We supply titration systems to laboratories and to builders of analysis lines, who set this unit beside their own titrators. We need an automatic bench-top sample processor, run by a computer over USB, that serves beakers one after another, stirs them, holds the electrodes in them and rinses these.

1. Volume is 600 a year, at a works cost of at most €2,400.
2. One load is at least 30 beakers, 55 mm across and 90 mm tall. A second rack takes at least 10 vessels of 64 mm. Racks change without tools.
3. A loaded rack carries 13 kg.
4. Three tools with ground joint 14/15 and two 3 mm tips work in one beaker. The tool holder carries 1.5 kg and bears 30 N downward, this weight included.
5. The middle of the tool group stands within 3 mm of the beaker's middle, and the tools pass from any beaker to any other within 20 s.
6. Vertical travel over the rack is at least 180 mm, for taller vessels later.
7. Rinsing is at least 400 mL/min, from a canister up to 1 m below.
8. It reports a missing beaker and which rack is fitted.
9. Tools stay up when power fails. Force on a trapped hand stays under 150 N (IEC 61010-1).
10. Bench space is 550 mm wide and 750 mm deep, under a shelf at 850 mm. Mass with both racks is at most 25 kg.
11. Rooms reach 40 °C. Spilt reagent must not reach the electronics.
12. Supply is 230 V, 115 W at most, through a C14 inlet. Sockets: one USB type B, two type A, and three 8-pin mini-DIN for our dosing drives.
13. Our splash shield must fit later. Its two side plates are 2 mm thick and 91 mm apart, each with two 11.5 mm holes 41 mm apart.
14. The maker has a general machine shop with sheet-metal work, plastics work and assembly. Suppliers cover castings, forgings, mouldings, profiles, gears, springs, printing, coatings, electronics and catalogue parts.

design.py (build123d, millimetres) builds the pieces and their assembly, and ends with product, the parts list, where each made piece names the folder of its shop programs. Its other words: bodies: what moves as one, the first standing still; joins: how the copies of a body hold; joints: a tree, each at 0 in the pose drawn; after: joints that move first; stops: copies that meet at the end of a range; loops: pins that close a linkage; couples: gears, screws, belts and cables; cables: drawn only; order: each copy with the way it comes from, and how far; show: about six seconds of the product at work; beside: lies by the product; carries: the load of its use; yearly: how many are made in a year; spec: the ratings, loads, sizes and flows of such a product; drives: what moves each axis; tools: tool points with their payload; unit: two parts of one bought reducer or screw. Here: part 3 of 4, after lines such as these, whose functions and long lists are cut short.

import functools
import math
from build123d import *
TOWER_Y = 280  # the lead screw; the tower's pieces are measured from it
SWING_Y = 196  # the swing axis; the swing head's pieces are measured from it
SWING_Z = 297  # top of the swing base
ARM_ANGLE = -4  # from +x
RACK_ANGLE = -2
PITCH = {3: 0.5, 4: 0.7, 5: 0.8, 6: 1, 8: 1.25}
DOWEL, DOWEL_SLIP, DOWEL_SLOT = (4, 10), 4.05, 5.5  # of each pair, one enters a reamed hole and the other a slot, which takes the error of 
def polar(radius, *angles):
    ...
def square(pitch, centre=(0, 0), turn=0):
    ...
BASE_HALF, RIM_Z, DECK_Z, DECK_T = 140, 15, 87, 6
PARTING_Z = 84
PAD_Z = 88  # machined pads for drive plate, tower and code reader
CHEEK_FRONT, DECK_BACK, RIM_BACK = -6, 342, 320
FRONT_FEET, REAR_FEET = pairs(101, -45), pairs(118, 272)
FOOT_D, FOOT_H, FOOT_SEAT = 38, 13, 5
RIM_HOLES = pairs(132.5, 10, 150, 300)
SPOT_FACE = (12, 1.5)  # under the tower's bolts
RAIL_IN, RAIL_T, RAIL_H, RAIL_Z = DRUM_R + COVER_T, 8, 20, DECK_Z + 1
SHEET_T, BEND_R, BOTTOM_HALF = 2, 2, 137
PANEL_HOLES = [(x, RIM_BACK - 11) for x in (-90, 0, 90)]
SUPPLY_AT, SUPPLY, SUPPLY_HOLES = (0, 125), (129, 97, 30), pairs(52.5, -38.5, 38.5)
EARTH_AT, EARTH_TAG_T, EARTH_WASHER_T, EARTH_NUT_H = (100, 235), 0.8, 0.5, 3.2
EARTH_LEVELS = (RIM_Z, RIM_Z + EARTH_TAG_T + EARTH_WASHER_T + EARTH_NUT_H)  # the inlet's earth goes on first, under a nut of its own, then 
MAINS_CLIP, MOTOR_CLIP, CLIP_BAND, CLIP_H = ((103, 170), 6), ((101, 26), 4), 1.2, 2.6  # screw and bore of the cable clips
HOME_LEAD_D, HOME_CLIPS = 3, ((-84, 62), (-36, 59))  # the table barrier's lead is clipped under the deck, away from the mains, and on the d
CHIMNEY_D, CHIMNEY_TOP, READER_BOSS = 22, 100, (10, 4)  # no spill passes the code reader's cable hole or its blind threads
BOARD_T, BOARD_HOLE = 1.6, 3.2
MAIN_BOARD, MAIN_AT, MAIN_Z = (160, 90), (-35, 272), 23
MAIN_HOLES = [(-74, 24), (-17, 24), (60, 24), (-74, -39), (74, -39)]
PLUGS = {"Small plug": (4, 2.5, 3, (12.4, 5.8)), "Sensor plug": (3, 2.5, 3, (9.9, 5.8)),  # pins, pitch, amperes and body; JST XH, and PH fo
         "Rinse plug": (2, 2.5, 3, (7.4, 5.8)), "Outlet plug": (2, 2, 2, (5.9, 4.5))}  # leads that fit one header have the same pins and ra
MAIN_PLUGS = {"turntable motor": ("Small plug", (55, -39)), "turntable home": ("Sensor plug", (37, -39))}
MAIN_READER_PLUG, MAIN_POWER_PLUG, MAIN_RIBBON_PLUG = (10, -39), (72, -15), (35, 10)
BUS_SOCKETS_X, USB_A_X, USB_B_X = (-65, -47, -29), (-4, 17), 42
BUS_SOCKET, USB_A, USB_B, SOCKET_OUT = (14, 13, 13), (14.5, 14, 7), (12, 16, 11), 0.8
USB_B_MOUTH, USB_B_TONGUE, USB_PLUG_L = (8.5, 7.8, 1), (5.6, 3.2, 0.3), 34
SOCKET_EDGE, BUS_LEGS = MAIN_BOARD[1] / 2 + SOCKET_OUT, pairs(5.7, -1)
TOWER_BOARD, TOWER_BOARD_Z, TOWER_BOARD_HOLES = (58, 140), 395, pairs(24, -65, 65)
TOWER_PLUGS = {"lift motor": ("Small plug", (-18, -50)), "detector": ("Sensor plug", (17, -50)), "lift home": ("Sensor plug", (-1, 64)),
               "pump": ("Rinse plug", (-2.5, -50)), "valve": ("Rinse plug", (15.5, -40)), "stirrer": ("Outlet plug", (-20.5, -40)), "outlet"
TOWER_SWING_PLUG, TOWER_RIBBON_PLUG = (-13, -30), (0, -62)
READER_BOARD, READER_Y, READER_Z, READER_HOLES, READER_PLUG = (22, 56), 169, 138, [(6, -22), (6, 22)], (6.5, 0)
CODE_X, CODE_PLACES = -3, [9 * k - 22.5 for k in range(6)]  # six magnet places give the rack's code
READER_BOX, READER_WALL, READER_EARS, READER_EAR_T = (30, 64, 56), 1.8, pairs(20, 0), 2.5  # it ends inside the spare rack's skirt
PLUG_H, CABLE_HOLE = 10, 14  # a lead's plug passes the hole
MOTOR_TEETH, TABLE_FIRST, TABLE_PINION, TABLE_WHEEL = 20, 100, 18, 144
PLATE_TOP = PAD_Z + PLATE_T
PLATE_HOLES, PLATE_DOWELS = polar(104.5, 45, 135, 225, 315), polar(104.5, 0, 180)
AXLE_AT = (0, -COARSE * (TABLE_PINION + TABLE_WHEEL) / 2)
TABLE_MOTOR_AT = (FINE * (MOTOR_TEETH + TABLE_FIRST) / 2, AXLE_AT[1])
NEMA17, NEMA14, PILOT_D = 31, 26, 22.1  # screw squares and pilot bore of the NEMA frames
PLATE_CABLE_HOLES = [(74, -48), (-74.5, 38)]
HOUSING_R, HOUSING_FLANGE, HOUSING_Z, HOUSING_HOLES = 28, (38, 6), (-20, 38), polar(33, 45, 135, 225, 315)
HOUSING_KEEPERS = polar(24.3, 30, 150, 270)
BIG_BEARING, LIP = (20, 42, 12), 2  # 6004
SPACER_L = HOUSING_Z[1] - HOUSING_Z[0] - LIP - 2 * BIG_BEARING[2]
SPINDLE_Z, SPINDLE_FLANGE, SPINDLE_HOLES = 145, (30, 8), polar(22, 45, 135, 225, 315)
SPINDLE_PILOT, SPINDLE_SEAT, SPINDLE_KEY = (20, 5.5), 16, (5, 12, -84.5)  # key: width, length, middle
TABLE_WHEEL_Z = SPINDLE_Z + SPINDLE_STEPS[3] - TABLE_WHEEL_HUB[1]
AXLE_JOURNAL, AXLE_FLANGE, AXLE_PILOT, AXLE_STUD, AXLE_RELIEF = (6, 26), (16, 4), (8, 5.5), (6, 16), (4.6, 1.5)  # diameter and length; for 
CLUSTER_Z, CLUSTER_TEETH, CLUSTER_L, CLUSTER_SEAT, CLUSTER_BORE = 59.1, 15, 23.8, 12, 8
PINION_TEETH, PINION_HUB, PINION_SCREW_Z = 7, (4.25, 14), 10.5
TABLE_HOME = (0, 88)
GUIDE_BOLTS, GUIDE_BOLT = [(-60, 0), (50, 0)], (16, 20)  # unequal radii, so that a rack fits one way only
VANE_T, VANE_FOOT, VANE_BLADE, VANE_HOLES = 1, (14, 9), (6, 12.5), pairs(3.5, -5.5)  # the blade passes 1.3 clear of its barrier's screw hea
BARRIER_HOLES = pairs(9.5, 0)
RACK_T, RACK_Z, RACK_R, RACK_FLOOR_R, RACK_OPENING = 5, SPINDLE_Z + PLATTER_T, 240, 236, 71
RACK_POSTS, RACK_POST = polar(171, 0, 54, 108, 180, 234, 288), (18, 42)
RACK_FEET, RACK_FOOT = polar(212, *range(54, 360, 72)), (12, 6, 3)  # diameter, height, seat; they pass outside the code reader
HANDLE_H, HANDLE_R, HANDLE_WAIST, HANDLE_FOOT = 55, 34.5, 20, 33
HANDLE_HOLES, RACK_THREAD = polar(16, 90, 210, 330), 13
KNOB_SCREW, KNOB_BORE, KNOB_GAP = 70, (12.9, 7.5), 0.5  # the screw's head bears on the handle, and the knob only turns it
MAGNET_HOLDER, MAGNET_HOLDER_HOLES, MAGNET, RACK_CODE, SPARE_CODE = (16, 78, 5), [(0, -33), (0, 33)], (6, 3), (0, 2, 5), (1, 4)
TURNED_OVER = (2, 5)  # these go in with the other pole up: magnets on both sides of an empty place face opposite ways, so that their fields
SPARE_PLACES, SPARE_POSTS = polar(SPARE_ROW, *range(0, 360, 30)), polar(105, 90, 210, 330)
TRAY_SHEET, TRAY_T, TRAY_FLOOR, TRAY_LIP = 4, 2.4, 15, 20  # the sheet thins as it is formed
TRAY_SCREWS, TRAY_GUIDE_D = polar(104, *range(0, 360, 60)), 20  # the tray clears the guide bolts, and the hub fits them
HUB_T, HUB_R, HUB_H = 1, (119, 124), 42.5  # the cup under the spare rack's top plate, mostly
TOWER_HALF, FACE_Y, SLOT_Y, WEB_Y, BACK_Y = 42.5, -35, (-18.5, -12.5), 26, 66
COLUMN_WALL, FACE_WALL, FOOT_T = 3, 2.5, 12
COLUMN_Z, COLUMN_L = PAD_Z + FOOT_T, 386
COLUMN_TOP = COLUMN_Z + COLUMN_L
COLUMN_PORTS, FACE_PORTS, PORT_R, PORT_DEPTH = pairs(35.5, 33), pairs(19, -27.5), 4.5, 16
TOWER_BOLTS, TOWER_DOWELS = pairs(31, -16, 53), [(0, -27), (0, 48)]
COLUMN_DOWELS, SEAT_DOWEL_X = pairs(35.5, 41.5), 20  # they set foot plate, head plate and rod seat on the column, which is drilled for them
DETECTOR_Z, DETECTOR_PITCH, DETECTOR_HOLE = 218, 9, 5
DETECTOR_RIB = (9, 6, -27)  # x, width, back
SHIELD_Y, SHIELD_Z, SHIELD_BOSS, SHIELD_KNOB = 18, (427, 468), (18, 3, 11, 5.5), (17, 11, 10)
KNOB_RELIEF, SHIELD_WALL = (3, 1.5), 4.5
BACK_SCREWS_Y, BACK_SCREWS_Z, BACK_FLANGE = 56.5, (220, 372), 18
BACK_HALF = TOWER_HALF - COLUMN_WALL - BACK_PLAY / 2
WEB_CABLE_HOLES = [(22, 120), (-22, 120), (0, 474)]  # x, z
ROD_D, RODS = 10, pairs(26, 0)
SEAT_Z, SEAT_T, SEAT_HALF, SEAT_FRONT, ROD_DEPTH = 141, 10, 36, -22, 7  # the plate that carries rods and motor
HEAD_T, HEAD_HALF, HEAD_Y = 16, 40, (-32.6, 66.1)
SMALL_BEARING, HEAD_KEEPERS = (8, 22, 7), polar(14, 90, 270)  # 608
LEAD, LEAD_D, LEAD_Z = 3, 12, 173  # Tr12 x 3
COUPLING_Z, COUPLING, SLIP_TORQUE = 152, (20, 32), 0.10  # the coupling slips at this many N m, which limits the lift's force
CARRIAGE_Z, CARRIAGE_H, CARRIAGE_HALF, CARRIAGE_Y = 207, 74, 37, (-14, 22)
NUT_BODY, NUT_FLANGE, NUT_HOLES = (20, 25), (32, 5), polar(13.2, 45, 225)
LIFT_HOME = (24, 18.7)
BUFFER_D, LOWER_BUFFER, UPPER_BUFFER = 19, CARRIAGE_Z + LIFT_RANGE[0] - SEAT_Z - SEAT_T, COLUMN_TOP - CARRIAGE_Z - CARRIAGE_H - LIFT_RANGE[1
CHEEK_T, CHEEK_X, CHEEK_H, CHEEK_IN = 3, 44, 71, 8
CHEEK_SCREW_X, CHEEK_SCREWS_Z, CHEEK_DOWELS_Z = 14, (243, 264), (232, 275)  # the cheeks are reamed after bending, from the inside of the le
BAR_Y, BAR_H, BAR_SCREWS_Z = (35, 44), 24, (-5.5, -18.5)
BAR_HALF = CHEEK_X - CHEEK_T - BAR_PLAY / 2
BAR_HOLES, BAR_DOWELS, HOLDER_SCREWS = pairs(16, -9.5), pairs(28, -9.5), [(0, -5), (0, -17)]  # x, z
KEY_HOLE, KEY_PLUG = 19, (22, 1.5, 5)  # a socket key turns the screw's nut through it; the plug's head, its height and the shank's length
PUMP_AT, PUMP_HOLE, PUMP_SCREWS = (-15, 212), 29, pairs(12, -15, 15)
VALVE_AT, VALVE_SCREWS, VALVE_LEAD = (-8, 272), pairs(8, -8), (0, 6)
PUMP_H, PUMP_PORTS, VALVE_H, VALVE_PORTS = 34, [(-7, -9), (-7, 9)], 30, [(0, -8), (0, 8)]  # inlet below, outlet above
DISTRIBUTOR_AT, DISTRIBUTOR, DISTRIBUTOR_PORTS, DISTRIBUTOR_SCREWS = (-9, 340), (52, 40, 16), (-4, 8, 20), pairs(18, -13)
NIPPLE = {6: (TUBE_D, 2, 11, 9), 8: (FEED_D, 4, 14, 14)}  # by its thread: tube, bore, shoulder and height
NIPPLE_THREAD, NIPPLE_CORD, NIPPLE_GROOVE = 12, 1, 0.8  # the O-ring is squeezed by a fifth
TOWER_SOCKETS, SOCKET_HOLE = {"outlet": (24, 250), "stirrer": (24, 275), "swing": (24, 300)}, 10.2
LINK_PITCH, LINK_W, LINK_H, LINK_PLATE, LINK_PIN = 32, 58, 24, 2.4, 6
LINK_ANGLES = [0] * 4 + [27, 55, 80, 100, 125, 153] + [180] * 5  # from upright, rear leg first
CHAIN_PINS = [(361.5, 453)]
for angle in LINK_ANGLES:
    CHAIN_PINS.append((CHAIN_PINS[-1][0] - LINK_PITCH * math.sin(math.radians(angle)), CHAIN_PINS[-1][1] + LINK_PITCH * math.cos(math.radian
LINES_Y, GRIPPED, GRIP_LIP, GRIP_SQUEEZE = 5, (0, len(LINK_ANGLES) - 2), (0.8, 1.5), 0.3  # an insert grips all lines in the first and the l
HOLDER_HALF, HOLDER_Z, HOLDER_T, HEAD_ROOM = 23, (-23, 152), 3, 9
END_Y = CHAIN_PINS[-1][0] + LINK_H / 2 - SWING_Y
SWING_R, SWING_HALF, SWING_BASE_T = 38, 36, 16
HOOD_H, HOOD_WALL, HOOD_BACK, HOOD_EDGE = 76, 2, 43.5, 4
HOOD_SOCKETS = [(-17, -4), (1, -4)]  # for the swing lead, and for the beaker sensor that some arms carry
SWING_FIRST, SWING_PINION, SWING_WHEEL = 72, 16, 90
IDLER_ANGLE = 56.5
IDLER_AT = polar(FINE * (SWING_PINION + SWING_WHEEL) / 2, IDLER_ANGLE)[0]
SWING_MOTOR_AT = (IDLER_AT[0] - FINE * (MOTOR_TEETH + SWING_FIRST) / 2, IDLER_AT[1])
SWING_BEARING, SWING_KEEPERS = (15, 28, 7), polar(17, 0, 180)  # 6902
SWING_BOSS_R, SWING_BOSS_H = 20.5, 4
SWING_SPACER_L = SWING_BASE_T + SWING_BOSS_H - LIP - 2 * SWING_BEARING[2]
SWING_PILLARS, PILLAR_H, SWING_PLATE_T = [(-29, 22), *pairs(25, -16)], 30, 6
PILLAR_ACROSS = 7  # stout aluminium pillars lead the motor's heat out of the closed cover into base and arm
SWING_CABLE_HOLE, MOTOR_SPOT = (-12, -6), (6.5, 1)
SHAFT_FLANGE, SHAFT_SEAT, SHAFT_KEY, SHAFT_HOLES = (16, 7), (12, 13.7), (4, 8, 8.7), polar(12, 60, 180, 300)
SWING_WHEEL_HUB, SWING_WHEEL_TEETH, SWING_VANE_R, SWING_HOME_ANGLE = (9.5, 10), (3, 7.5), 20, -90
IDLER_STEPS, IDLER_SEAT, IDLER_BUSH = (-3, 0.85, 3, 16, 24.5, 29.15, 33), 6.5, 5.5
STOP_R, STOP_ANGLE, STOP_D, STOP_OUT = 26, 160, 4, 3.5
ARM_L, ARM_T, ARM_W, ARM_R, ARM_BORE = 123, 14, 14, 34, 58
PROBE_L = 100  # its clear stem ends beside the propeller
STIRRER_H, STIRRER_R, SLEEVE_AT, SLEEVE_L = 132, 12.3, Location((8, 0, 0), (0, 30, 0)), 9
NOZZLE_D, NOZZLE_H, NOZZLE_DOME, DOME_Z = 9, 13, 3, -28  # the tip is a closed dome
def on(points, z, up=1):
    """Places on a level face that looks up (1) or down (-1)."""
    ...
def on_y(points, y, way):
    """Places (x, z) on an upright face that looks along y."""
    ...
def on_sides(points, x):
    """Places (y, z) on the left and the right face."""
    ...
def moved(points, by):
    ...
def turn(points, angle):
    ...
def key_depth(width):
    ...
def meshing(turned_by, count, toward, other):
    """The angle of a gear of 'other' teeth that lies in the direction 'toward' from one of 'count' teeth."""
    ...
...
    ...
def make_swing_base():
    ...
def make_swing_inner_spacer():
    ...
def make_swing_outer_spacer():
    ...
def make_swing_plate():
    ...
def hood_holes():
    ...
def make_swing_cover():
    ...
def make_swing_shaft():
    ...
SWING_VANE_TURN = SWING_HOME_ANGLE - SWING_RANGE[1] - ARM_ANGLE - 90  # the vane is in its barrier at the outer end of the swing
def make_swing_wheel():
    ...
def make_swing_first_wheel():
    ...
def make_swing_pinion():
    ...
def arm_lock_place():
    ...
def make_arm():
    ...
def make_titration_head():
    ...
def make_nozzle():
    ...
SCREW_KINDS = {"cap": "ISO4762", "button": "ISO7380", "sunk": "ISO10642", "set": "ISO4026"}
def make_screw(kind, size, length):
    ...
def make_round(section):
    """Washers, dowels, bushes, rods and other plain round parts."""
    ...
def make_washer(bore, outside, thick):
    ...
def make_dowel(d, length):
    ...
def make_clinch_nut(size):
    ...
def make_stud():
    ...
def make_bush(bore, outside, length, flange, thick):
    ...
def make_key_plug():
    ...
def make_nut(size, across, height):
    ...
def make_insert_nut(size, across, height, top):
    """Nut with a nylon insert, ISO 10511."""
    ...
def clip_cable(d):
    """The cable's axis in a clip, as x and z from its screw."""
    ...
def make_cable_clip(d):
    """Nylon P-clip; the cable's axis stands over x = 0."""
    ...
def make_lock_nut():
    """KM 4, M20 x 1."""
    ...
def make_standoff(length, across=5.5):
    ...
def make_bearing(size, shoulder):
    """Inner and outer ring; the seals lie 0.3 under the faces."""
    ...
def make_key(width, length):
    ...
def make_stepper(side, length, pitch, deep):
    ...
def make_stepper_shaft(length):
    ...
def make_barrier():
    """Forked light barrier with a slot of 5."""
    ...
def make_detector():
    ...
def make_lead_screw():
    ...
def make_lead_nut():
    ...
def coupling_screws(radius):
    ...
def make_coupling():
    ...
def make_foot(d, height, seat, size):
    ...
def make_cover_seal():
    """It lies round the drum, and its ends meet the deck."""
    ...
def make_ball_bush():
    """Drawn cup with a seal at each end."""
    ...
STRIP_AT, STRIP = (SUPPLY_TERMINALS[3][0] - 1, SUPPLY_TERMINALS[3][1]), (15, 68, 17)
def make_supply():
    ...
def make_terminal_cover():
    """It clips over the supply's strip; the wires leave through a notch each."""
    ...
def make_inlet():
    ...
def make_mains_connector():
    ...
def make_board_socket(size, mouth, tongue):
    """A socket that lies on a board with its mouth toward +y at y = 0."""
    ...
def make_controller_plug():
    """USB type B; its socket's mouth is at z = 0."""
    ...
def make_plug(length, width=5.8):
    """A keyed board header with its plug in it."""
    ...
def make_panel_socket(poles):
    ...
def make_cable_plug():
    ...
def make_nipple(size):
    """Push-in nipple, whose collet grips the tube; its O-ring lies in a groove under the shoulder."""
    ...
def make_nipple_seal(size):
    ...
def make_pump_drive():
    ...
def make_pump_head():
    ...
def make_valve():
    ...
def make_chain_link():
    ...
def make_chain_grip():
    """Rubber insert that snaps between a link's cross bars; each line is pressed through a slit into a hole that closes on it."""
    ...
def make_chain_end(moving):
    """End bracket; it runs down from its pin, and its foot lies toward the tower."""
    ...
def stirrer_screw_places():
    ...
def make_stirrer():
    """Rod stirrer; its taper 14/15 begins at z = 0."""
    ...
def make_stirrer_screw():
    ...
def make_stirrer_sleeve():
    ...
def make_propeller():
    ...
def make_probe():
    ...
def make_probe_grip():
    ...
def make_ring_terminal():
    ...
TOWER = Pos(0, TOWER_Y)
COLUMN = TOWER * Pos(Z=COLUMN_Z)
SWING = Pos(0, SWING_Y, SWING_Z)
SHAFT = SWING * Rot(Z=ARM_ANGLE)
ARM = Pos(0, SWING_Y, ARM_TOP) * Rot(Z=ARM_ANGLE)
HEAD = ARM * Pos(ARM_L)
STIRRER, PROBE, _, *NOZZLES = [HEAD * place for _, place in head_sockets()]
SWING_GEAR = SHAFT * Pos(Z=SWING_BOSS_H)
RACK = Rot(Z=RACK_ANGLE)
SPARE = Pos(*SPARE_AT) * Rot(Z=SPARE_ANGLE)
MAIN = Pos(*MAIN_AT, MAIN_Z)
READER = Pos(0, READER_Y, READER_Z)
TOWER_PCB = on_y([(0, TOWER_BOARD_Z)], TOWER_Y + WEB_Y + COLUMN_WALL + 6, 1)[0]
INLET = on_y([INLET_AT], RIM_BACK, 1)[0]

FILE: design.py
CONTROLLER = MAIN * on_y([(USB_B_X, BOARD_T + USB_B[2] / 2)], SOCKET_EDGE, 1)[0]
FLIP = Rot(X=180)
RACK_TOP_Z = RACK_Z + RACK_T + RACK_POST[1]
SPARE_FLOOR = TRAY_FLOOR + HUB_T
LOWER_BEARING_Z = PLATE_TOP + HOUSING_Z[0] + LIP
CARRIAGE_TOP = CARRIAGE_Z + CARRIAGE_H
HEAD_TOP = COLUMN_TOP + HEAD_T
SWING_PLATE_TOP = PILLAR_H + SWING_PLATE_T
KNOB_Z = RACK_Z + RACK_T + HANDLE_H
AXLE_END = PAD_Z - AXLE_FLANGE[1] - AXLE_JOURNAL[1]
TABLE_PINION_AT = Pos(*TABLE_MOTOR_AT, CLUSTER_Z + CLUSTER_TEETH - 1) * Rot(Z=meshing(0, TABLE_FIRST, 0, MOTOR_TEETH))
SWING_PINION_AT = SWING * Pos(*SWING_MOTOR_AT, IDLER_STEPS[3] - 1) * Rot(Z=meshing(0, SWING_FIRST, 180, MOTOR_TEETH))
VANES = [Pos(*TABLE_HOME, SPINDLE_Z) * Rot(Y=180), TOWER * Pos(*LIFT_HOME, CARRIAGE_TOP), SWING_GEAR * Rot(Z=SWING_VANE_TURN) * Pos(0, SWING_VANE_R, SWING_WHEEL_TEETH[1])]
BARRIERS = [Pos(*TABLE_HOME, PLATE_TOP + PILLAR_H), TOWER * Pos(*LIFT_HOME, COLUMN_TOP) * FLIP, SWING * Rot(Z=SWING_HOME_ANGLE - 90) * Pos(0, SWING_VANE_R, PILLAR_H) * FLIP]
KEEPERS = on(HOUSING_KEEPERS, PLATE_TOP + HOUSING_Z[1]) + on(moved(HEAD_KEEPERS, (0, TOWER_Y)), HEAD_TOP) + on(moved(SWING_KEEPERS, (0, SWING_Y)), SWING_Z + SWING_BOSS_H) + on([AXLE_AT], AXLE_END, -1)
CLIPS = on([MAINS_CLIP[0]], RIM_Z) + on([MOTOR_CLIP[0]], DECK_Z - DECK_T, -1) + [Location((*HOME_CLIPS[0], DECK_Z - DECK_T), (0, 180, 0)), Location((*HOME_CLIPS[1], PLATE_TOP), (0, 0, 90))]
EARTH_TAGS = [Pos(*EARTH_AT, z) * Rot(Z=180 * k) for k, z in enumerate(EARTH_LEVELS)]
CODE_MAGNETS = [Pos(CODE_X, READER_Y + CODE_PLACES[k], RACK_Z - 0.1) * (FLIP if k in TURNED_OVER else Pos(Z=-MAGNET[1])) for k in RACK_CODE]
SPARE_MAGNETS = turn([(CODE_X, READER_Y + CODE_PLACES[k]) for k in SPARE_CODE], -RACK_ANGLE)


def within(frame, places, out=0):
    """Places of a piece, in the product; out lifts them off their face."""
    return [frame * place * Pos(Z=out) for place in places]


def on_back(points, out=0):
    return on_y(points, TOWER_Y + BACK_Y + out, 1)


def inside_back(points):
    return on_y(points, TOWER_Y + BACK_Y - SHEET_T, -1)


HERE = Location()
SOCKET_PLACES = on_back(TOWER_SOCKETS.values()) + within(SWING, on(HOOD_SOCKETS, HOOD_H))
SHIELD_BOSSES = within(COLUMN, column_holes()["shield"])

FEED_NIPPLES = within(on_back([DISTRIBUTOR_AT])[0], distributor_ports()[:1]) + within(on_back([PUMP_AT])[0], on(PUMP_PORTS, PUMP_H)) + within(on_back([VALVE_AT])[0], on(VALVE_PORTS, VALVE_H))
NIPPLES = within(on_back([DISTRIBUTOR_AT])[0], distributor_ports()[1:]) + within(HERE, NOZZLES, NOZZLE_H)
COLUMN_PINS = within(COLUMN, on(COLUMN_DOWELS, 0) + on(COLUMN_DOWELS, COLUMN_L), -DOWEL[1] / 2) + within(COLUMN, column_holes()["seat dowel"], -COLUMN_WALL)
WIDE_PLUGS = [MAIN * Pos(*MAIN_READER_PLUG, BOARD_T), TOWER_PCB * Pos(*TOWER_SWING_PLUG, BOARD_T), READER * Pos(*READER_PLUG) * Rot(Z=90) * FLIP]
RIBBON_PLUGS = [MAIN * Pos(*MAIN_RIBBON_PLUG, BOARD_T), TOWER_PCB * Pos(*TOWER_RIBBON_PLUG, BOARD_T)]
CABLE_BUSHES = on(PLATE_CABLE_HOLES, PLATE_TOP) + on_y(WEB_CABLE_HOLES, TOWER_Y + WEB_Y, -1) + on([(0, READER_Y)], CHIMNEY_TOP) + within(SWING, on([SWING_CABLE_HOLE], SWING_PLATE_TOP))
LINKS = [Location((0, *pin), (angle, 0, 0)) for pin, angle in zip(CHAIN_PINS, LINK_ANGLES)]

SCREWS = {  # kind, size, length, places; set screws, keeper screws and the spindle's lock nut are fitted with threadlocker
    "Rail screw": ("sunk", 3, 16, rail_places(RAIL_IN + RAIL_T)),
    "Bottom screw": ("button", 4, 10, on(RIM_HOLES, FOOT_H, -1)),
    "Panel screw": ("button", 4, 6, on(PANEL_HOLES, FOOT_H, -1)),
    "Front foot screw": ("button", 5, 16, on(FRONT_FEET, FOOT_H - FOOT_SEAT, -1)),
    "Rear foot screw": ("button", 5, 10, on(REAR_FEET, FOOT_H - FOOT_SEAT, -1)),
    "Supply screw": ("button", 3, 4, on(moved(SUPPLY_HOLES, SUPPLY_AT), FOOT_H, -1)),  # the supply takes no more than 2 of a screw
    "Clip screw": ("button", 4, 8, within(HERE, CLIPS[1:], CLIP_H)),
    "Main board screw": ("button", 3, 6, within(MAIN, on(MAIN_HOLES, BOARD_T))),
    "Reader board screw": ("button", 3, 6, within(READER, on(READER_HOLES, BOARD_T))),
    "Reader housing screw": ("cap", 3, 8, on(moved(READER_EARS, (0, READER_Y)), PAD_Z + READER_EAR_T)),
    "Drive plate screw": ("cap", 4, 12, on(PLATE_HOLES, PLATE_TOP)),
    "Housing screw": ("cap", 4, 12, on(HOUSING_HOLES, PLATE_TOP + HOUSING_FLANGE[1])),
    "Keeper screw": ("button", 3, 6, within(HERE, KEEPERS, 0.8)),
    "Table motor screw": ("cap", 3, 10, on(square(NEMA17, TABLE_MOTOR_AT), PAD_Z, -1)),
    "Pinion screw": ("set", 3, 3, [frame * on_sides([(0, PINION_SCREW_Z)], 5)[1] for frame in (TABLE_PINION_AT, SWING_PINION_AT)]),
    "Table wheel screw": ("button", 6, 16, on([(0, 0)], TABLE_WHEEL_Z - 3.1, -1)),
    "Barrier screw": ("button", 3, 8, [place for frame in BARRIERS for place in within(frame, on(BARRIER_HOLES, 3))]),
    "Vane screw": ("button", 3, 5, [place for frame in VANES for place in within(frame, on(VANE_HOLES, VANE_T))]),
    "Platter screw": ("sunk", 4, 12, within(RACK, on(SPINDLE_HOLES, RACK_Z))),
    "Guide bolt screw": ("button", 5, 16, within(RACK, on(GUIDE_BOLTS, SPINDLE_Z, -1))),
    "Rack floor screw": ("sunk", 4, 16, within(RACK, on(RACK_POSTS + HANDLE_HOLES, RACK_Z, -1))),
    "Rack top screw": ("sunk", 4, 16, within(RACK, on(RACK_POSTS, RACK_TOP_Z + RACK_T)) + within(SPARE, on(SPARE_POSTS, SPARE_FLOOR + RACK_POST[1] + RACK_T))),
    "Rack foot screw": ("button", 3, 8, within(RACK, on(RACK_FEET, RACK_Z - RACK_FOOT[2], -1))),
    "Tray screw": ("sunk", 3, 10, within(SPARE, on(TRAY_SCREWS, TRAY_FLOOR - TRAY_T, -1))),
    "Magnet holder screw": ("sunk", 3, 10, within(RACK, on(magnet_holder_holes(), RACK_Z - MAGNET_HOLDER[2], -1))),
    "Tower bolt": ("cap", 6, 16, within(TOWER, on(TOWER_BOLTS, DECK_Z - DECK_T + SPOT_FACE[1], -1))),
    "Column foot screw": ("cap", 5, 20, within(TOWER, on(COLUMN_PORTS, PAD_Z + 5.5, -1))),
    "Face foot screw": ("button", 3, 16, within(COLUMN, face_holes()["seat"])),
    "Column head screw": ("cap", 5, 30, within(TOWER, on(COLUMN_PORTS, HEAD_TOP))),
    "Face head screw": ("cap", 4, 25, within(TOWER, on(FACE_PORTS, HEAD_TOP - 4.5))),
    "Rod seat screw": ("cap", 4, 12, within(COLUMN, column_holes()["seat"])),
    "Lift motor screw": ("cap", 3, 14, within(TOWER, on(square(NEMA17), SEAT_Z + SEAT_T))),
    "Coupling screw": ("set", 4, 5, [TOWER * Pos(Z=COUPLING_Z) * coupling_screws(flat + 5)[k] for k, flat in enumerate((2, 3.5))]),
    "Lead nut screw": ("cap", 3, 12, within(TOWER, on(NUT_HOLES, CARRIAGE_TOP + NUT_FLANGE[1]))),
    "Cheek screw": ("button", 4, 12, within(TOWER * Pos(Z=CARRIAGE_Z), carriage_holes(CHEEK_SCREWS_Z), CHEEK_T)),
    "Detector screw": ("button", 3, 6, within(COLUMN, face_holes()["screws"], 2)),
    "Tower board screw": ("button", 3, 6, within(TOWER_PCB, on(TOWER_BOARD_HOLES, BOARD_T))),
    "Back screw": ("sunk", 3, 8, within(COLUMN, column_holes()["back"])),
    "Pump screw": ("button", 3, 8, inside_back(moved(PUMP_SCREWS, PUMP_AT) + moved(VALVE_SCREWS, VALVE_AT) + moved(DISTRIBUTOR_SCREWS, DISTRIBUTOR_AT))),
    "Cap screw": ("sunk", 3, 8, within(TOWER * Pos(Z=COLUMN_TOP), cap_holes(), 0.05)),
    "Shield screw": ("button", 4, 10, within(HERE, SHIELD_BOSSES[::2], SHIELD_BOSS[3])),
    "Fixed end screw": ("button", 4, 10, on_y(fixed_end_holes(), CHAIN_PINS[0][0] - LINK_H / 2 + 2, 1)),
    "Moving end screw": ("button", 4, 16, within(SWING, on_y(holder_holes(), END_Y - 2, -1))),
    "Cross bar screw": ("sunk", 3, 10, within(SWING, bar_holes(), CHEEK_X - BAR_HALF)),
    "Swing base screw": ("button", 4, 16, within(SWING, on_y(BAR_HOLES, BAR_Y[1], 1))),
    "Holder screw": ("sunk", 3, 10, within(SWING, on_y(HOLDER_SCREWS, BAR_Y[1] + HOLDER_T, 1))),
    "Swing plate screw": ("button", 3, 10, within(SWING, on(SWING_PILLARS, SWING_PLATE_TOP))),
    "Swing motor screw": ("button", 3, 8, within(SWING, on(square(NEMA14, SWING_MOTOR_AT), PILLAR_H + MOTOR_SPOT[1], -1))),
    "Swing wheel screw": ("button", 4, 10, within(SWING_GEAR, on([(0, 0)], SWING_WHEEL_HUB[1] + 2.1))),
    "Swing cover screw": ("button", 3, 8, within(SWING, hood_holes())),
    "Arm screw": ("sunk", 4, 12, within(ARM, on(SHAFT_HOLES, -ARM_T, -1))),
    "Head screw": ("set", 3, 5, within(ARM, arm_lock_place(), -0.05)),
}


def screws(name):
    return [place * make_screw(*SCREWS[name][:3]) for place in SCREWS[name][3]]


def copies(places, piece):
    return [place * piece for place in places]


def plugs(name):
    places = [board * Pos(*point, BOARD_T) for board, leads in ((MAIN, MAIN_PLUGS), (TOWER_PCB, TOWER_PLUGS)) for kind, point in leads.values() if kind == name]
    return copies(places, make_plug(*PLUGS[name][3]))


if __name__ == "__main__":
    big, small, swing = make_bearing(BIG_BEARING, 27), make_bearing(SMALL_BEARING, 12.5), make_bearing(SWING_BEARING, 19.2)
    big_at = [Pos(Z=LOWER_BEARING_Z + k * (BIG_BEARING[2] + SPACER_L)) for k in (0, 1)]
    small_at = [TOWER * Pos(Z=COLUMN_TOP + LIP + k * SMALL_BEARING[2]) for k in (0, 1)]
    swing_at = [SWING * Pos(Z=LIP - SWING_BASE_T + k * (SWING_BEARING[2] + SWING_SPACER_L)) for k in (0, 1)]
    magnet = make_round(ring(0, MAGNET[0] / 2, 0, MAGNET[1], 0.2))
    assembly = Compound(children=[
        HERE * make_chassis(),  # Chassis-1
        HERE * make_front_cover(),  # Front cover-1
        Pos(Z=PARTING_Z) * make_cover_seal(),  # Cover seal-1
        HERE * make_rail(),  # Rail-1
        Pos(Z=FOOT_H) * make_bottom_plate(),  # Bottom plate-1
        Pos(0, RIM_BACK, RIM_Z) * make_rear_panel(),  # Rear panel-1
        *copies(on(FRONT_FEET + REAR_FEET, FOOT_H), make_foot(FOOT_D, FOOT_H, FOOT_SEAT, 5)),  # Foot
        *copies(on(REAR_FEET, RIM_Z), make_clinch_nut(5)),  # Foot nut
        *copies(on(PANEL_HOLES, RIM_Z + SHEET_T), make_clinch_nut(4)),  # Panel nut
        *copies(inside_back(fixed_end_holes()), make_clinch_nut(4)),  # Chain nut
        *copies([place * FLIP for place in on_sides([(TOWER_Y + BACK_SCREWS_Y, z) for z in BACK_SCREWS_Z], BACK_HALF - SHEET_T)], make_clinch_nut(3)),  # Back nut
        *copies(on(moved(MAIN_HOLES, MAIN_AT), FOOT_H), make_washer(3, 4.2, MAIN_Z - FOOT_H)),  # Clinch standoff
        Pos(*EARTH_AT, FOOT_H) * make_stud(),  # Earth stud-1
        *copies(EARTH_TAGS, make_ring_terminal()),  # Earth tag
        *copies(within(HERE, EARTH_TAGS, EARTH_TAG_T), make_washer(4.3, 8, EARTH_WASHER_T)),  # Earth washer
        *copies(within(HERE, EARTH_TAGS, EARTH_TAG_T + EARTH_WASHER_T), make_nut(4, 7, EARTH_NUT_H)),  # Earth nut
        Pos(*MAINS_CLIP[0], FOOT_H) * make_stud(),  # Clip stud-1
        CLIPS[0] * Pos(clip_cable(MAINS_CLIP[1])[0]) * make_cable_clip(MAINS_CLIP[1]),  # Mains clip-1
        CLIPS[0] * Pos(Z=CLIP_H) * make_nut(4, 7, 3.2),  # Clip nut-1
        CLIPS[1] * Pos(clip_cable(MOTOR_CLIP[1])[0]) * make_cable_clip(MOTOR_CLIP[1]),  # Motor clip-1
        *copies([place * Pos(clip_cable(HOME_LEAD_D)[0]) for place in CLIPS[2:]], make_cable_clip(HOME_LEAD_D)),  # Home clip
        Pos(*SUPPLY_AT, RIM_Z) * make_supply(),  # Power supply-1
        Pos(*SUPPLY_AT, RIM_Z) * Pos(*STRIP_AT) * make_terminal_cover(),  # Terminal cover-1
        INLET * make_inlet(),  # Mains inlet-1
        INLET * make_mains_connector(),  # Mains connector-1
        MAIN * make_main_board(),  # Main board-1
        *copies(within(MAIN, on([(x, SOCKET_EDGE) for x in BUS_SOCKETS_X], BOARD_T)), make_board_socket(BUS_SOCKET, (9.8, 9.8, 4.8), (8, 8, 3.9))),  # Bus socket
        *copies(within(MAIN, on([(x, SOCKET_EDGE) for x in USB_A_X], BOARD_T)), make_board_socket(USB_A, (12.5, 5.1, 0.5), (11, 1.8, 0.2))),  # USB socket
        MAIN * Pos(USB_B_X, SOCKET_EDGE, BOARD_T) * make_board_socket(USB_B, USB_B_MOUTH, USB_B_TONGUE),  # Controller socket-1
        CONTROLLER * make_controller_plug(),  # Controller plug-1
        MAIN * Pos(*MAIN_POWER_PLUG, BOARD_T) * make_plug(7.9, 8.5),  # Power plug-1
        *plugs("Small plug"),  # Small plug
        *plugs("Sensor plug"),  # Sensor plug
        *plugs("Rinse plug"),  # Rinse plug
        *plugs("Outlet plug"),  # Outlet plug
        *copies(WIDE_PLUGS, make_plug(22.4)),  # Wide plug
        *copies(RIBBON_PLUGS, make_plug(38.1, 8.9)),  # Ribbon plug
        *copies(on(moved(READER_HOLES, (0, READER_Y)), PAD_Z), make_standoff(READER_Z - PAD_Z)),  # Reader standoff
        READER * make_reader_board(),  # Reader board-1
        Pos(0, READER_Y, PAD_Z) * make_reader_housing(),  # Reader housing-1
        *copies(on(PLATE_DOWELS + moved(TOWER_DOWELS, (0, TOWER_Y)), DECK_Z - DECK_T), make_dowel(5, 12)),  # Deck dowel
        *copies(CABLE_BUSHES, make_bush(CABLE_HOLE - 2, CABLE_HOLE + 0.08, 8, CABLE_HOLE + 2, 1)),  # Cable bush
        Pos(Z=PAD_Z) * make_drive_plate(),  # Drive plate-1
        Pos(Z=PLATE_TOP) * make_spindle_housing(),  # Spindle housing-1
        *copies(big_at, big[0]),  # Spindle bearing inner
        *copies(big_at, big[1]),  # Spindle bearing outer
        Pos(Z=LOWER_BEARING_Z + BIG_BEARING[2]) * make_inner_spacer(),  # Inner spacer-1
        Pos(Z=LOWER_BEARING_Z + BIG_BEARING[2]) * make_outer_spacer(),  # Outer spacer-1
        *copies(KEEPERS, make_washer(3.2, 9, 0.8)),  # Keeper washer
        RACK * Pos(Z=SPINDLE_Z) * make_spindle(),  # Spindle-1
        Pos(Z=LOWER_BEARING_Z) * FLIP * make_lock_nut(),  # Lock nut-1
        RACK * Pos(SPINDLE_SEAT / 2 - key_depth(SPINDLE_KEY[0]), 0, SPINDLE_Z + SPINDLE_KEY[2]) * make_key(*SPINDLE_KEY[:2]),  # Spindle key-1
        RACK * Pos(Z=TABLE_WHEEL_Z) * make_table_wheel(),  # Table wheel-1
        Pos(Z=TABLE_WHEEL_Z - 1.5) * make_washer(6.4, 25, 1.5),  # Table wheel washer-1
        Pos(Z=TABLE_WHEEL_Z - 3.1) * make_washer(6.1, 11.8, 1.6),  # Table lock washer-1
        Pos(*AXLE_AT, PAD_Z) * make_axle(),  # Axle-1
        Pos(*AXLE_AT, PLATE_TOP) * make_washer(6.4, 12, 1.6),  # Axle washer-1
        Pos(*AXLE_AT, PLATE_TOP + 1.6) * make_insert_nut(6, 10, 5.2, 7),  # Axle nut-1
        Pos(*AXLE_AT, CLUSTER_Z) * Rot(Z=meshing(RACK_ANGLE, TABLE_WHEEL, -90, TABLE_PINION)) * make_table_pinion(),  # Table pinion-1
        *copies(on([AXLE_AT], CLUSTER_Z + CLUSTER_L) + on([AXLE_AT], CLUSTER_Z, -1), make_bush(AXLE_JOURNAL[0], CLUSTER_BORE, 8, 12, 1)),  # Axle bush
        Pos(*AXLE_AT, CLUSTER_Z + CLUSTER_TEETH) * make_table_first_wheel(),  # Table first wheel-1
        Pos(*TABLE_MOTOR_AT, PLATE_TOP) * Rot(Z=-90) * FLIP * make_stepper(42.3, 34, NEMA17, 4.5),  # Table motor-1
        Pos(Z=PLATE_TOP - TABLE_PINION_AT.position.Z) * TABLE_PINION_AT * FLIP * make_stepper_shaft(24),  # Table motor shaft-1
        *copies([TABLE_PINION_AT, SWING_PINION_AT], make_motor_pinion()),  # Motor pinion
        *copies(on(moved(BARRIER_HOLES, TABLE_HOME), PLATE_TOP) + within(SWING, on(SWING_PILLARS, 0)), make_standoff(PILLAR_H, PILLAR_ACROSS)),  # Pillar
        *copies(BARRIERS, make_barrier()),  # Light barrier
        *copies(VANES, make_vane()),  # Vane
        RACK * Pos(Z=SPINDLE_Z) * make_platter(),  # Platter-1
        *copies(within(RACK, on(GUIDE_BOLTS, RACK_Z)), make_guide_bolt()),  # Guide bolt
        RACK * Pos(Z=RACK_Z) * make_rack_floor(),  # Rack floor-1
        *copies(within(RACK, on(RACK_FEET, RACK_Z)), make_foot(*RACK_FOOT, 3)),  # Rack foot
        RACK * Pos(Z=RACK_TOP_Z) * make_rack_top(),  # Rack top-1
        *copies(within(RACK, on(RACK_POSTS, RACK_Z + RACK_T)) + within(SPARE, on(SPARE_POSTS, SPARE_FLOOR)), make_rack_post()),  # Rack post
        RACK * Pos(Z=RACK_Z + RACK_T) * make_rack_handle(),  # Rack handle-1
        Pos(Z=KNOB_Z + KNOB_GAP) * make_fixing_knob(),  # Fixing knob-1
        Pos(Z=KNOB_Z) * make_screw("cap", 8, KNOB_SCREW),  # Fixing screw-1
        Pos(CODE_X, READER_Y, RACK_Z - MAGNET_HOLDER[2]) * make_magnet_holder(),  # Magnet holder-1
        *copies(CODE_MAGNETS, magnet),  # Code magnet
        *copies(within(SPARE, on(SPARE_MAGNETS, TRAY_FLOOR - TRAY_T, -1)), magnet),  # Spare magnet
        SPARE * make_spare_tray(),  # Spare tray-1
        SPARE * Pos(Z=TRAY_FLOOR) * make_spare_hub(),  # Spare hub-1
        *copies(within(SPARE, on(SPARE_POSTS + [(0, 0)], TRAY_FLOOR)), make_stud()),  # Hub stud
        *copies(within(SPARE, on(TRAY_SCREWS, SPARE_FLOOR)), make_insert_nut(3, 5.5, 2.4, 4)),  # Tray nut
        SPARE * Pos(Z=SPARE_FLOOR + RACK_POST[1]) * make_spare_top(),  # Spare top-1
        SPARE * Pos(Z=SPARE_FLOOR) * make_spare_handle(),  # Spare handle-1
        TOWER * Pos(Z=PAD_Z) * make_foot_plate(),  # Foot plate-1
        COLUMN * make_column(),  # Column-1
        *copies(COLUMN_PINS, make_dowel(*DOWEL)),  # Column dowel
        COLUMN * make_tower_face(),  # Tower face-1
        COLUMN * make_tower_back(),  # Tower back-1
        TOWER * Pos(Z=COLUMN_TOP) * make_head_plate(),  # Head plate-1
        TOWER * Pos(Z=COLUMN_TOP) * make_tower_cap(),  # Tower cap-1
        TOWER * Pos(Z=COLUMN_TOP) * key_hole_place() * make_key_plug(),  # Key plug-1
        *copies(SHIELD_BOSSES, make_shield_boss()),  # Shield boss
        *copies(within(HERE, SHIELD_BOSSES[1::2], SHIELD_BOSS[3]), make_shield_knob()),  # Shield knob
        TOWER * on_y([(0, DETECTOR_Z)], DETECTOR_RIB[2], 1)[0] * make_detector(),  # Beaker detector-1
        TOWER * Pos(Z=SEAT_Z) * make_rod_seat(),  # Rod seat-1
        *copies(within(TOWER, on(RODS, SEAT_Z + SEAT_T - ROD_DEPTH)), make_round(ring(0, ROD_D / 2, 0, COLUMN_TOP - SEAT_Z - SEAT_T + 2 * ROD_DEPTH - 0.4, 0.6))),  # Guide rod
        *copies(within(TOWER, on(RODS, SEAT_Z + SEAT_T)), make_washer(ROD_D - 0.3, BUFFER_D, LOWER_BUFFER)),  # Lower buffer
        *copies(within(TOWER, on(RODS, COLUMN_TOP, -1)), make_washer(ROD_D - 0.3, BUFFER_D, UPPER_BUFFER)),  # Buffer
        TOWER * Pos(Z=SEAT_Z) * Rot(Z=90) * make_stepper(42.3, 40, NEMA17, 4.5),  # Lift motor-1
        TOWER * Pos(Z=SEAT_Z) * Rot(Z=-90) * make_stepper_shaft(24),  # Lift motor shaft-1
        TOWER * Pos(Z=COUPLING_Z) * make_coupling(),  # Coupling-1
        TOWER * Pos(Z=LEAD_Z) * make_lead_screw(),  # Lead screw-1
        TOWER * Pos(Z=CARRIAGE_TOP) * make_lead_nut(),  # Lead nut-1
        *copies(small_at, small[0]),  # Screw bearing inner
        *copies(small_at, small[1]),  # Screw bearing outer
        TOWER * Pos(Z=HEAD_TOP) * make_insert_nut(8, 13, 6.8, 9.2),  # Screw nut-1
        TOWER * Pos(Z=CARRIAGE_Z) * make_carriage(),  # Carriage-1
        *copies(within(TOWER, on(RODS, CARRIAGE_TOP, -1) + on(RODS, CARRIAGE_Z)), make_ball_bush()),  # Guide bush
        *copies(within(TOWER * Pos(Z=CARRIAGE_Z), carriage_holes(CHEEK_DOWELS_Z), CHEEK_T - DOWEL[1]), make_dowel(*DOWEL)),  # Cheek dowel
        TOWER * Pos(Z=SWING_Z) * make_left_cheek(),  # Left cheek-1
        TOWER * Pos(Z=SWING_Z) * make_right_cheek(),  # Right cheek-1
        *copies(within(COLUMN, column_holes()["board"]), make_standoff(6)),  # Board standoff
        TOWER_PCB * make_tower_board(),  # Tower board-1
        on_back([PUMP_AT])[0] * make_pump_drive(),  # Pump drive-1
        on_back([PUMP_AT])[0] * make_pump_head(),  # Pump head-1
        on_back([VALVE_AT])[0] * make_valve(),  # Valve-1
        on_back([DISTRIBUTOR_AT])[0] * make_distributor(),  # Distributor-1
        *copies(FEED_NIPPLES, make_nipple(8)),  # Feed nipple
        *copies(within(HERE, FEED_NIPPLES, NIPPLE_GROOVE / 2), make_nipple_seal(8)),  # Feed seal
        *copies(NIPPLES, make_nipple(6)),  # Tube nipple
        *copies(within(HERE, NIPPLES, NIPPLE_GROOVE / 2), make_nipple_seal(6)),  # Nipple seal
        SOCKET_PLACES[0] * make_panel_socket(3),  # Outlet socket-1
        SOCKET_PLACES[1] * make_panel_socket(4),  # Stirrer socket-1
        *copies(SOCKET_PLACES[2:4], make_panel_socket(8)),  # Panel socket
        SOCKET_PLACES[4] * make_panel_socket(5),  # Sensor socket-1
        *copies(within(HERE, SOCKET_PLACES, -SHEET_T - 2.5), make_nut(10, 12, 2.5)),  # Socket nut

        SOCKET_PLACES[1] * make_cable_plug(),  # Stirrer plug-1
        *copies(SOCKET_PLACES[2:4], make_cable_plug()),  # Cable plug
        Pos(0, *CHAIN_PINS[0]) * make_chain_end(False),  # Chain fixed end-1
        *copies(LINKS, make_chain_link()),  # Chain link
        *copies([LINKS[k] * Pos(Z=LINK_PITCH / 2) for k in GRIPPED], make_chain_grip()),  # Chain grip
        Pos(0, *CHAIN_PINS[-1]) * make_chain_end(True),  # Chain moving end-1
        SWING * make_cross_bar(),  # Cross bar-1
        SWING * make_chain_holder(),  # Chain holder-1
        on_y([(0, CHAIN_PINS[-1][1])], SWING_Y + BAR_Y[1], -1)[0] * make_chain_spacer(),  # Chain spacer-1
        SWING * make_swing_base(),  # Swing base-1
        *copies(within(SWING, on_y(BAR_DOWELS, BAR_Y[0], 1), -DOWEL[1] / 2), make_dowel(*DOWEL)),  # Base dowel
        SWING * Pos(*polar(STOP_R, STOP_ANGLE)[0], -SWING_BASE_T - STOP_OUT) * make_dowel(STOP_D, 12),  # Stop pin-1
        *copies(swing_at, swing[0]),  # Swing bearing inner
        *copies(swing_at, swing[1]),  # Swing bearing outer
        swing_at[0] * Pos(Z=SWING_BEARING[2]) * make_swing_inner_spacer(),  # Swing inner spacer-1
        swing_at[0] * Pos(Z=SWING_BEARING[2]) * make_swing_outer_spacer(),  # Swing outer spacer-1
        SHAFT * make_swing_shaft(),  # Swing shaft-1
        SHAFT * Pos(SHAFT_SEAT[0] / 2 - key_depth(SHAFT_KEY[0]), 0, SHAFT_KEY[2]) * make_key(*SHAFT_KEY[:2]),  # Swing key-1
        SWING_GEAR * make_swing_wheel(),  # Swing wheel-1
        SWING_GEAR * Pos(Z=SWING_WHEEL_HUB[1]) * make_washer(4.3, 16, 1.2),  # Swing wheel washer-1
        SWING_GEAR * Pos(Z=SWING_WHEEL_HUB[1] + 1.2) * make_washer(4.1, 7.6, 0.9),  # Swing lock washer-1
        *copies(within(SWING, on([IDLER_AT], 0) + on([IDLER_AT], PILLAR_H, -1)), make_bush(4, IDLER_BUSH, 4, 9.5, 0.75)),  # Pinion bush
        SWING * Pos(*IDLER_AT) * Rot(Z=meshing(ARM_ANGLE, SWING_WHEEL, IDLER_ANGLE, SWING_PINION)) * make_swing_pinion(),  # Swing pinion-1
        SWING * Pos(*IDLER_AT, IDLER_STEPS[3]) * make_swing_first_wheel(),  # Swing first wheel-1
        SWING * Pos(Z=PILLAR_H) * make_swing_plate(),  # Swing plate-1
        SWING * Pos(*SWING_MOTOR_AT, SWING_PLATE_TOP) * Rot(Z=-90) * FLIP * make_stepper(35, 34, NEMA14, 4),  # Swing motor-1
        Pos(Z=SWING_PLATE_TOP - IDLER_STEPS[3] + 1) * SWING_PINION_AT * FLIP * make_stepper_shaft(22),  # Swing motor shaft-1
        SWING * make_swing_cover(),  # Swing cover-1
        ARM * make_arm(),  # Arm-1
        HEAD * make_titration_head(),  # Titration head-1
        *copies(NOZZLES, make_nozzle()),  # Nozzle
        STIRRER * make_stirrer(),  # Stirrer-1
        STIRRER * Pos(Z=STIRRER_H) * make_stirrer_sleeve(),  # Stirrer sleeve-1
        *copies(within(STIRRER, stirrer_screw_places()), make_stirrer_screw()),  # Stirrer screw
        STIRRER * make_propeller(),  # Propeller-1
        PROBE * make_probe(),  # Probe-1
        PROBE * make_probe_grip(),  # Probe grip-1
        *screws("Rail screw"),  # Rail screw
        *screws("Bottom screw"),  # Bottom screw
        *screws("Panel screw"),  # Panel screw
        *screws("Front foot screw"),  # Front foot screw
        *screws("Rear foot screw"),  # Rear foot screw
        *screws("Supply screw"),  # Supply screw
        *screws("Clip screw"),  # Clip screw
        *screws("Main board screw"),  # Main board screw
        *screws("Reader board screw"),  # Reader board screw
        *screws("Reader housing screw"),  # Reader housing screw
        *screws("Drive plate screw"),  # Drive plate screw
        *screws("Housing screw"),  # Housing screw
        *screws("Keeper screw"),  # Keeper screw
        *screws("Table motor screw"),  # Table motor screw
        *screws("Pinion screw"),  # Pinion screw
        *screws("Table wheel screw"),  # Table wheel screw
        *screws("Barrier screw"),  # Barrier screw
        *screws("Vane screw"),  # Vane screw
        *screws("Platter screw"),  # Platter screw
        *screws("Guide bolt screw"),  # Guide bolt screw
        *screws("Rack floor screw"),  # Rack floor screw
        *screws("Rack top screw"),  # Rack top screw
        *screws("Rack foot screw"),  # Rack foot screw
        *screws("Tray screw"),  # Tray screw
        *screws("Magnet holder screw"),  # Magnet holder screw
        *screws("Tower bolt"),  # Tower bolt
        *screws("Column foot screw"),  # Column foot screw
        *screws("Face foot screw"),  # Face foot screw
        *screws("Column head screw"),  # Column head screw
        *screws("Face head screw"),  # Face head screw
        *screws("Rod seat screw"),  # Rod seat screw
        *screws("Lift motor screw"),  # Lift motor screw
        *screws("Coupling screw"),  # Coupling screw
        *screws("Lead nut screw"),  # Lead nut screw
        *screws("Cheek screw"),  # Cheek screw
        *screws("Detector screw"),  # Detector screw
        *screws("Tower board screw"),  # Tower board screw
        *screws("Back screw"),  # Back screw
        *screws("Pump screw"),  # Pump screw
        *screws("Cap screw"),  # Cap screw
        *screws("Shield screw"),  # Shield screw
        *screws("Fixed end screw"),  # Fixed end screw
        *screws("Moving end screw"),  # Moving end screw
        *screws("Cross bar screw"),  # Cross bar screw
        *screws("Swing base screw"),  # Swing base screw
        *screws("Holder screw"),  # Holder screw
        *screws("Swing plate screw"),  # Swing plate screw
        *screws("Swing motor screw"),  # Swing motor screw
        *screws("Swing wheel screw"),  # Swing wheel screw
        *screws("Swing cover screw"),  # Swing cover screw
        *screws("Arm screw"),  # Arm screw
        *screws("Head screw"),  # Head screw
    ])


# ---- The product
def some(name, *numbers):
    return [f"{name}-{n}" for n in numbers]


def every(name, count=0):
    return some(name, *range(1, 1 + (count or len(SCREWS[name][3]))))


def ones(*names):
    return [f"{name}-1" for name in names]


def made(name, material, finish, **more):
    return {name: {"folder": name.lower().replace(" ", "_"), "material": material, "finish": finish, **more}}


def bought(name, finish, material, grams=0, **more):
    return {"bought": name, "finish": finish, "material": material, **({"grams": grams} if grams else {}), **more}


def thread(male, d, start, end, pitch=0):
    return {"male": male, "d": d, "pitch": pitch or PITCH[d], "from": list(start), "to": list(end)}


def threads_at(places, d, depth):
    return [thread(False, d, place.position, (place * Pos(Z=-depth)).position) for place in places]


def standoff(length, kind="hexagon spacer", finish="brass", material="brass C360"):
    return bought(f"{kind} M3 x {length}, with stud", finish, material,
                  threads=[thread(True, 3, (0, 0, 0), (0, 0, -6)), thread(False, 3, (0, 0, length), (0, 0, length - min(6, length - 1)))])


def stepper(name, title, grams, pitch, deep):
    return {name: bought(title, "black paint", "mild steel S235", grams, threads=threads_at(on(square(pitch), 0), 3, deep)),
            name + " shaft": bought(title, "steel", "steel C45")}


def plastic_bush(size, flange):
    return bought(f"flanged plain bush {size}, flange {flange}, plastic", "grey plastic", "acetal (POM)")


def panel_socket(poles, amps):
    return bought(f"panel socket M8, {poles} pins, {amps} A, with nut M10 x 0.75", "nickel", BRASS, 6, threads=[thread(True, 10, (0, 0, 0), (0, 0, -12), 0.75), thread(False, 8, (0, 0, 7), (0, 0, 0), 1)])


def cable_plug(poles, amps):
    return bought(f"moulded cable plug M8, {poles} pins, {amps} A", BLACK_PLASTIC, "PVC", 8, threads=[thread(True, 8, (0, 0, 0), (0, 0, 7), 1)])


def nipple(size):
    tube, bore, *_ = NIPPLE[size]
    return bought(f"push-in tube nipple M{size}, {tube} mm tube, bore {bore}", WHITE_PLASTIC, "PP", threads=[thread(True, size, (0, 0, 0), (0, 0, -NIPPLE_THREAD))])


def board_plug(name):
    return bought(name, "#e8e4d4 plastic", "PA6", 2)


ALU, EXTRUDED, CAST, STEEL, STAINLESS, BRASS, POM = "aluminium 6061-T6", "aluminium 6063-T6", "aluminium A356", "steel DC01", "stainless steel 303", "brass C360", "acetal (POM)"
WHITE, WHITE_PLASTIC, TEAL, BLACK, BLACK_PLASTIC = "#ecebe8 paint", "#e6e5e4 plastic", "#0a97a6 plastic", "#1b191d paint", "#1b191d plastic"
ANODISED = "#1b191d anodised"
CHAIN = bought("cable chain 58 x 24, pitch 32, with end brackets", "#26252a plastic", "PA6-GF30")
LEAD_SET, ROD_STIRRER, PUMP = "lead screw Tr12 x 3 with flanged nut", "rod stirrer 16 V 3 W, DC motor 10 mN m 3000 rpm, taper 14/15, with propeller", "diaphragm pump 24 V 8 W, 0.6 L/min, 0.45 L/min at 50 kPa"
SUPPLY_NAME = "enclosed power supply 24 V 108 W, 4.5 A, 129 x 97 x 30, with terminal cover"
PROBE_NAME = f"temperature probe Pt1000, glass, taper 14/15, {PROBE_L} long"

PIECES = {
    **made("Chassis", CAST, WHITE), **made("Front cover", STEEL, WHITE), **made("Rail", EXTRUDED, ANODISED), **made("Bottom plate", STEEL, "zinc steel"),
    **made("Rear panel", STEEL, "zinc steel"), **made("Main board", "FR4", "green plastic"), **made("Tower board", "FR4", "green plastic"), **made("Reader board", "FR4", "green plastic"),
    **made("Reader housing", "ABS", WHITE_PLASTIC), **made("Drive plate", ALU, "aluminium"), **made("Spindle housing", ALU, "aluminium"), **made("Inner spacer", ALU, "aluminium"),
    **made("Outer spacer", ALU, "aluminium"), **made("Spindle", STAINLESS, "stainless steel"), **made("Table wheel", ALU, "aluminium"),
    **made("Axle", "alloy steel 42CrMo4", "blackened steel", threads=[thread(True, AXLE_STUD[0], (0, 0, AXLE_PILOT[1] + AXLE_RELIEF[1]), (0, 0, AXLE_STUD[1]))]),
    **made("Table pinion", STAINLESS, "stainless steel"),
    **made("Table first wheel", BRASS, "brass"), **made("Motor pinion", BRASS, "brass"), **made("Vane", STEEL, "zinc steel"), **made("Platter", CAST, WHITE), **made("Guide bolt", BRASS, "brass"),
    **made("Rack floor", "PVC", WHITE_PLASTIC), **made("Rack top", "PVC", WHITE_PLASTIC), **made("Rack post", "PVC", WHITE_PLASTIC), **made("Rack handle", POM, TEAL),
    **made("Fixing knob", POM, TEAL), **made("Magnet holder", "PVC", WHITE_PLASTIC), **made("Spare tray", "ABS", "#d9d9d7 plastic"), **made("Spare hub", "stainless steel 304", "stainless steel"),
    **made("Spare top", "PVC", WHITE_PLASTIC), **made("Spare handle", POM, WHITE_PLASTIC), **made("Foot plate", ALU, WHITE),
    **made("Column", EXTRUDED, WHITE, threads=threads_at(column_holes()["shield"], 4, SHIELD_WALL)), **made("Tower face", EXTRUDED, WHITE), **made("Tower back", STEEL, WHITE),
    **made("Head plate", ALU, "aluminium"), **made("Tower cap", "ABS", TEAL), **made("Shield boss", POM, BLACK_PLASTIC),
    **made("Shield knob", ALU, ANODISED, threads=[thread(True, 4, (0, 0, -KNOB_RELIEF[1]), (0, 0, -SHIELD_KNOB[2]))]), **made("Rod seat", ALU, "aluminium"), **made("Carriage", ALU, ANODISED),
    **made("Left cheek", STEEL, BLACK), **made("Right cheek", STEEL, BLACK), **made("Distributor", "PVC", "grey plastic"), **made("Cross bar", ALU, ANODISED), **made("Chain holder", STEEL, BLACK),
    **made("Chain spacer", POM, BLACK_PLASTIC), **made("Swing inner spacer", ALU, "aluminium"), **made("Swing outer spacer", ALU, "aluminium"),
    **made("Swing base", ALU, ANODISED), **made("Swing shaft", STAINLESS, "stainless steel"), **made("Swing wheel", BRASS, "brass"), **made("Swing pinion", STAINLESS, "stainless steel"),
    **made("Swing first wheel", BRASS, "brass"), **made("Swing plate", ALU, "aluminium"), **made("Swing cover", "ABS", TEAL), **made("Arm", ALU, ANODISED),
    **made("Titration head", "PP", WHITE_PLASTIC), **made("Nozzle", "PP", WHITE_PLASTIC),
    **{name: {"bought": f"{SCREW_KINDS[kind]} M{size}x{length}", "finish": "brass" if name == "Rail screw" else "stainless steel"} for name, (kind, size, length, _) in SCREWS.items()},
    "Foot": bought("rubber foot 38 x 13 with moulded-in steel washer, for a screw M5", "#77777c rubber", "rubber NBR"),
    "Rack foot": bought("rubber foot 12 x 6 with moulded-in steel washer, for a screw M3", "#d9d9d7 rubber", "rubber EPDM"), "Tray nut": {"bought": "ISO10511 M3", "finish": "stainless steel"},
    "Cover seal": bought("self-adhesive closed-cell EPDM sponge strip 6 x 4, cut to length", "black rubber", "foam"),
    "Foot nut": {"bought": "CLINCH M5"}, "Panel nut": {"bought": "CLINCH M4"}, "Chain nut": {"bought": "CLINCH M4"}, "Back nut": {"bought": "CLINCH M3"},
    "Clinch standoff": {"bought": "STANDOFF M3x10"}, "Earth stud": {"bought": "STUD M4x12"}, "Hub stud": {"bought": "STUD M4x12"}, "Earth nut": {"bought": "ISO4032 M4"},
    "Clip stud": {"bought": "STUD M4x12"}, "Clip nut": {"bought": "ISO4032 M4"},
    **{name: bought(f"nylon P-clip {d} mm, 10 wide, M4, black", BLACK_PLASTIC, "PA6") for name, d in (("Mains clip", MAINS_CLIP[1]), ("Motor clip", MOTOR_CLIP[1]), ("Home clip", HOME_LEAD_D))},
    "Earth tag": bought("ring terminal M4, 1 mm2, crimped", "tin", "copper"),
    "Power supply": bought(SUPPLY_NAME, "aluminium", "aluminium 5052-H32", 340, threads=threads_at(on(SUPPLY_HOLES, 0, -1), 3, 3.5)), "Terminal cover": bought(SUPPLY_NAME, "clear", "PC V0"),
    "Mains inlet": bought("IEC appliance inlet C14, 10 A, with fuse, snap-in, 2 mm panel", BLACK_PLASTIC, "PA6", 17),
    "Mains connector": bought("mains cord with connector C13, 10 A", "#8e9094 plastic", "PVC", 30),
    "Bus socket": bought("mini-DIN board socket, 8 pins", "steel", "PA6", 5), "USB socket": bought("USB board socket, type A", "steel", "PA6", 2),
    "Controller socket": bought("USB board socket, type B", "steel", "PA6", 4), "Controller plug": bought("USB cable with plug type B", "#dcdcde plastic", "PVC", 8),
    "Power plug": board_plug("keyed header with plug, 2 pins at 3.96, 10 A"),
    **{name: board_plug(f"keyed header with plug, {pins} pins at {pitch}, {amps} A") for name, (pins, pitch, amps, _) in PLUGS.items()},
    "Wide plug": board_plug("keyed header with plug, 8 pins at 2.5, 3 A"),
    "Ribbon plug": bought("box header with ribbon plug, 24 pins, 1 A each", "grey plastic", "PA6", 4),
    "Reader standoff": standoff(READER_Z - PAD_Z), "Pillar": standoff(PILLAR_H, f"aluminium hexagon spacer, {PILLAR_ACROSS} across flats,", "aluminium", ALU), "Board standoff": standoff(6),
    "Key plug": bought(f"push-in plug for a hole of {KEY_HOLE}, head {KEY_PLUG[0]}", BLACK_PLASTIC, "TPE"),
    "Cable bush": bought(f"slit cable grommet for a hole of {CABLE_HOLE}, bore {CABLE_HOLE - 2}", BLACK_PLASTIC, "TPE"), "Earth washer": bought("toothed lock washer M4, DIN 6797", "zinc steel", "spring steel"),
    "Deck dowel": {"bought": "ISO2338 5x12"}, **{f"{name} dowel": {"bought": f"ISO2338 {DOWEL[0]}x{DOWEL[1]}"} for name in ("Column", "Cheek", "Base")}, "Stop pin": {"bought": "ISO2338 4x12"},
    **{f"{name} bearing {part}": {"bought": f"BEARING {number}"} for name, number in (("Spindle", 6004), ("Screw", 608), ("Swing", 6902)) for part in ("inner", "outer")},
    "Keeper washer": bought("large washer M3, 9 x 0.8, ISO 7093", "zinc steel", "mild steel S235"),
    "Table wheel washer": bought("large washer M6, 25 x 1.5", "zinc steel", "mild steel S235"), "Swing wheel washer": bought("large washer M4, 16 x 1.2", "zinc steel", "mild steel S235"),
    "Table lock washer": bought("spring lock washer M6, DIN 127 B, 6.1 x 11.8 x 1.6", "zinc steel", "spring steel"),
    "Swing lock washer": bought("spring lock washer M4, DIN 127 B, 4.1 x 7.6 x 0.9", "zinc steel", "spring steel"),
    "Lock nut": bought("slotted lock nut KM 4, M20 x 1", "steel", "steel C45", threads=[thread(False, 20, (0, 0, 0), (0, 0, 6), 1)]),
    "Spindle key": bought("parallel key DIN 6885 A 5 x 5 x 12", "steel", "steel C45"), "Swing key": bought("parallel key DIN 6885 A 4 x 4 x 8", "steel", "steel C45"),
    "Axle washer": {"bought": "ISO7089 M6"}, "Axle nut": {"bought": "ISO7040 M6"},
    "Axle bush": plastic_bush("6 x 8 x 8", 12), "Pinion bush": plastic_bush("4 x 5.5 x 4", 9.5),
    **stepper("Table motor", "stepper motor NEMA 17 with socket, 34 long, 0.26 N m, 1.3 A", 220, NEMA17, 4.5),
    **stepper("Lift motor", "stepper motor NEMA 17 with socket, 40 long, 0.42 N m, 1.7 A", 280, NEMA17, 4.5),
    **stepper("Swing motor", "stepper motor NEMA 14 with socket, 34 long, 0.18 N m, 0.8 A", 170, NEMA14, 4),
    "Light barrier": bought("forked light barrier 5 V 20 mA, slot 5, open collector, dark-on, with leads", BLACK_PLASTIC, "PC", 3),
    "Beaker detector": bought("infrared reflex sensor 5 V 30 mA, three lenses", BLACK_PLASTIC, "PC", 6),
    "Fixing screw": bought(f"socket screw M8 x {KNOB_SCREW} with knurled head, A2", "stainless steel", "stainless steel 304", threads=[thread(True, 8, (0, 0, 28 - KNOB_SCREW), (0, 0, -KNOB_SCREW))]),
    "Code magnet": {"bought": "MAGNET 6x3"}, "Spare magnet": {"bought": "MAGNET 6x3"}, "Screw nut": {"bought": "ISO7040 M8"},
    "Guide rod": bought("hardened and ground shaft 10 h6, cut to length", "steel", "hardened shaft steel"),
    "Guide bush": bought("linear ball bearing KH 1026, 10 x 17 x 26, sealed, static rating 370 N", "steel", "bearing steel 100Cr6", 15),
    **{name: bought(f"rubber buffer ring {ROD_D} x {BUFFER_D} x {length}", "black rubber", "rubber NBR") for name, length in (("Lower buffer", LOWER_BUFFER), ("Buffer", UPPER_BUFFER))},
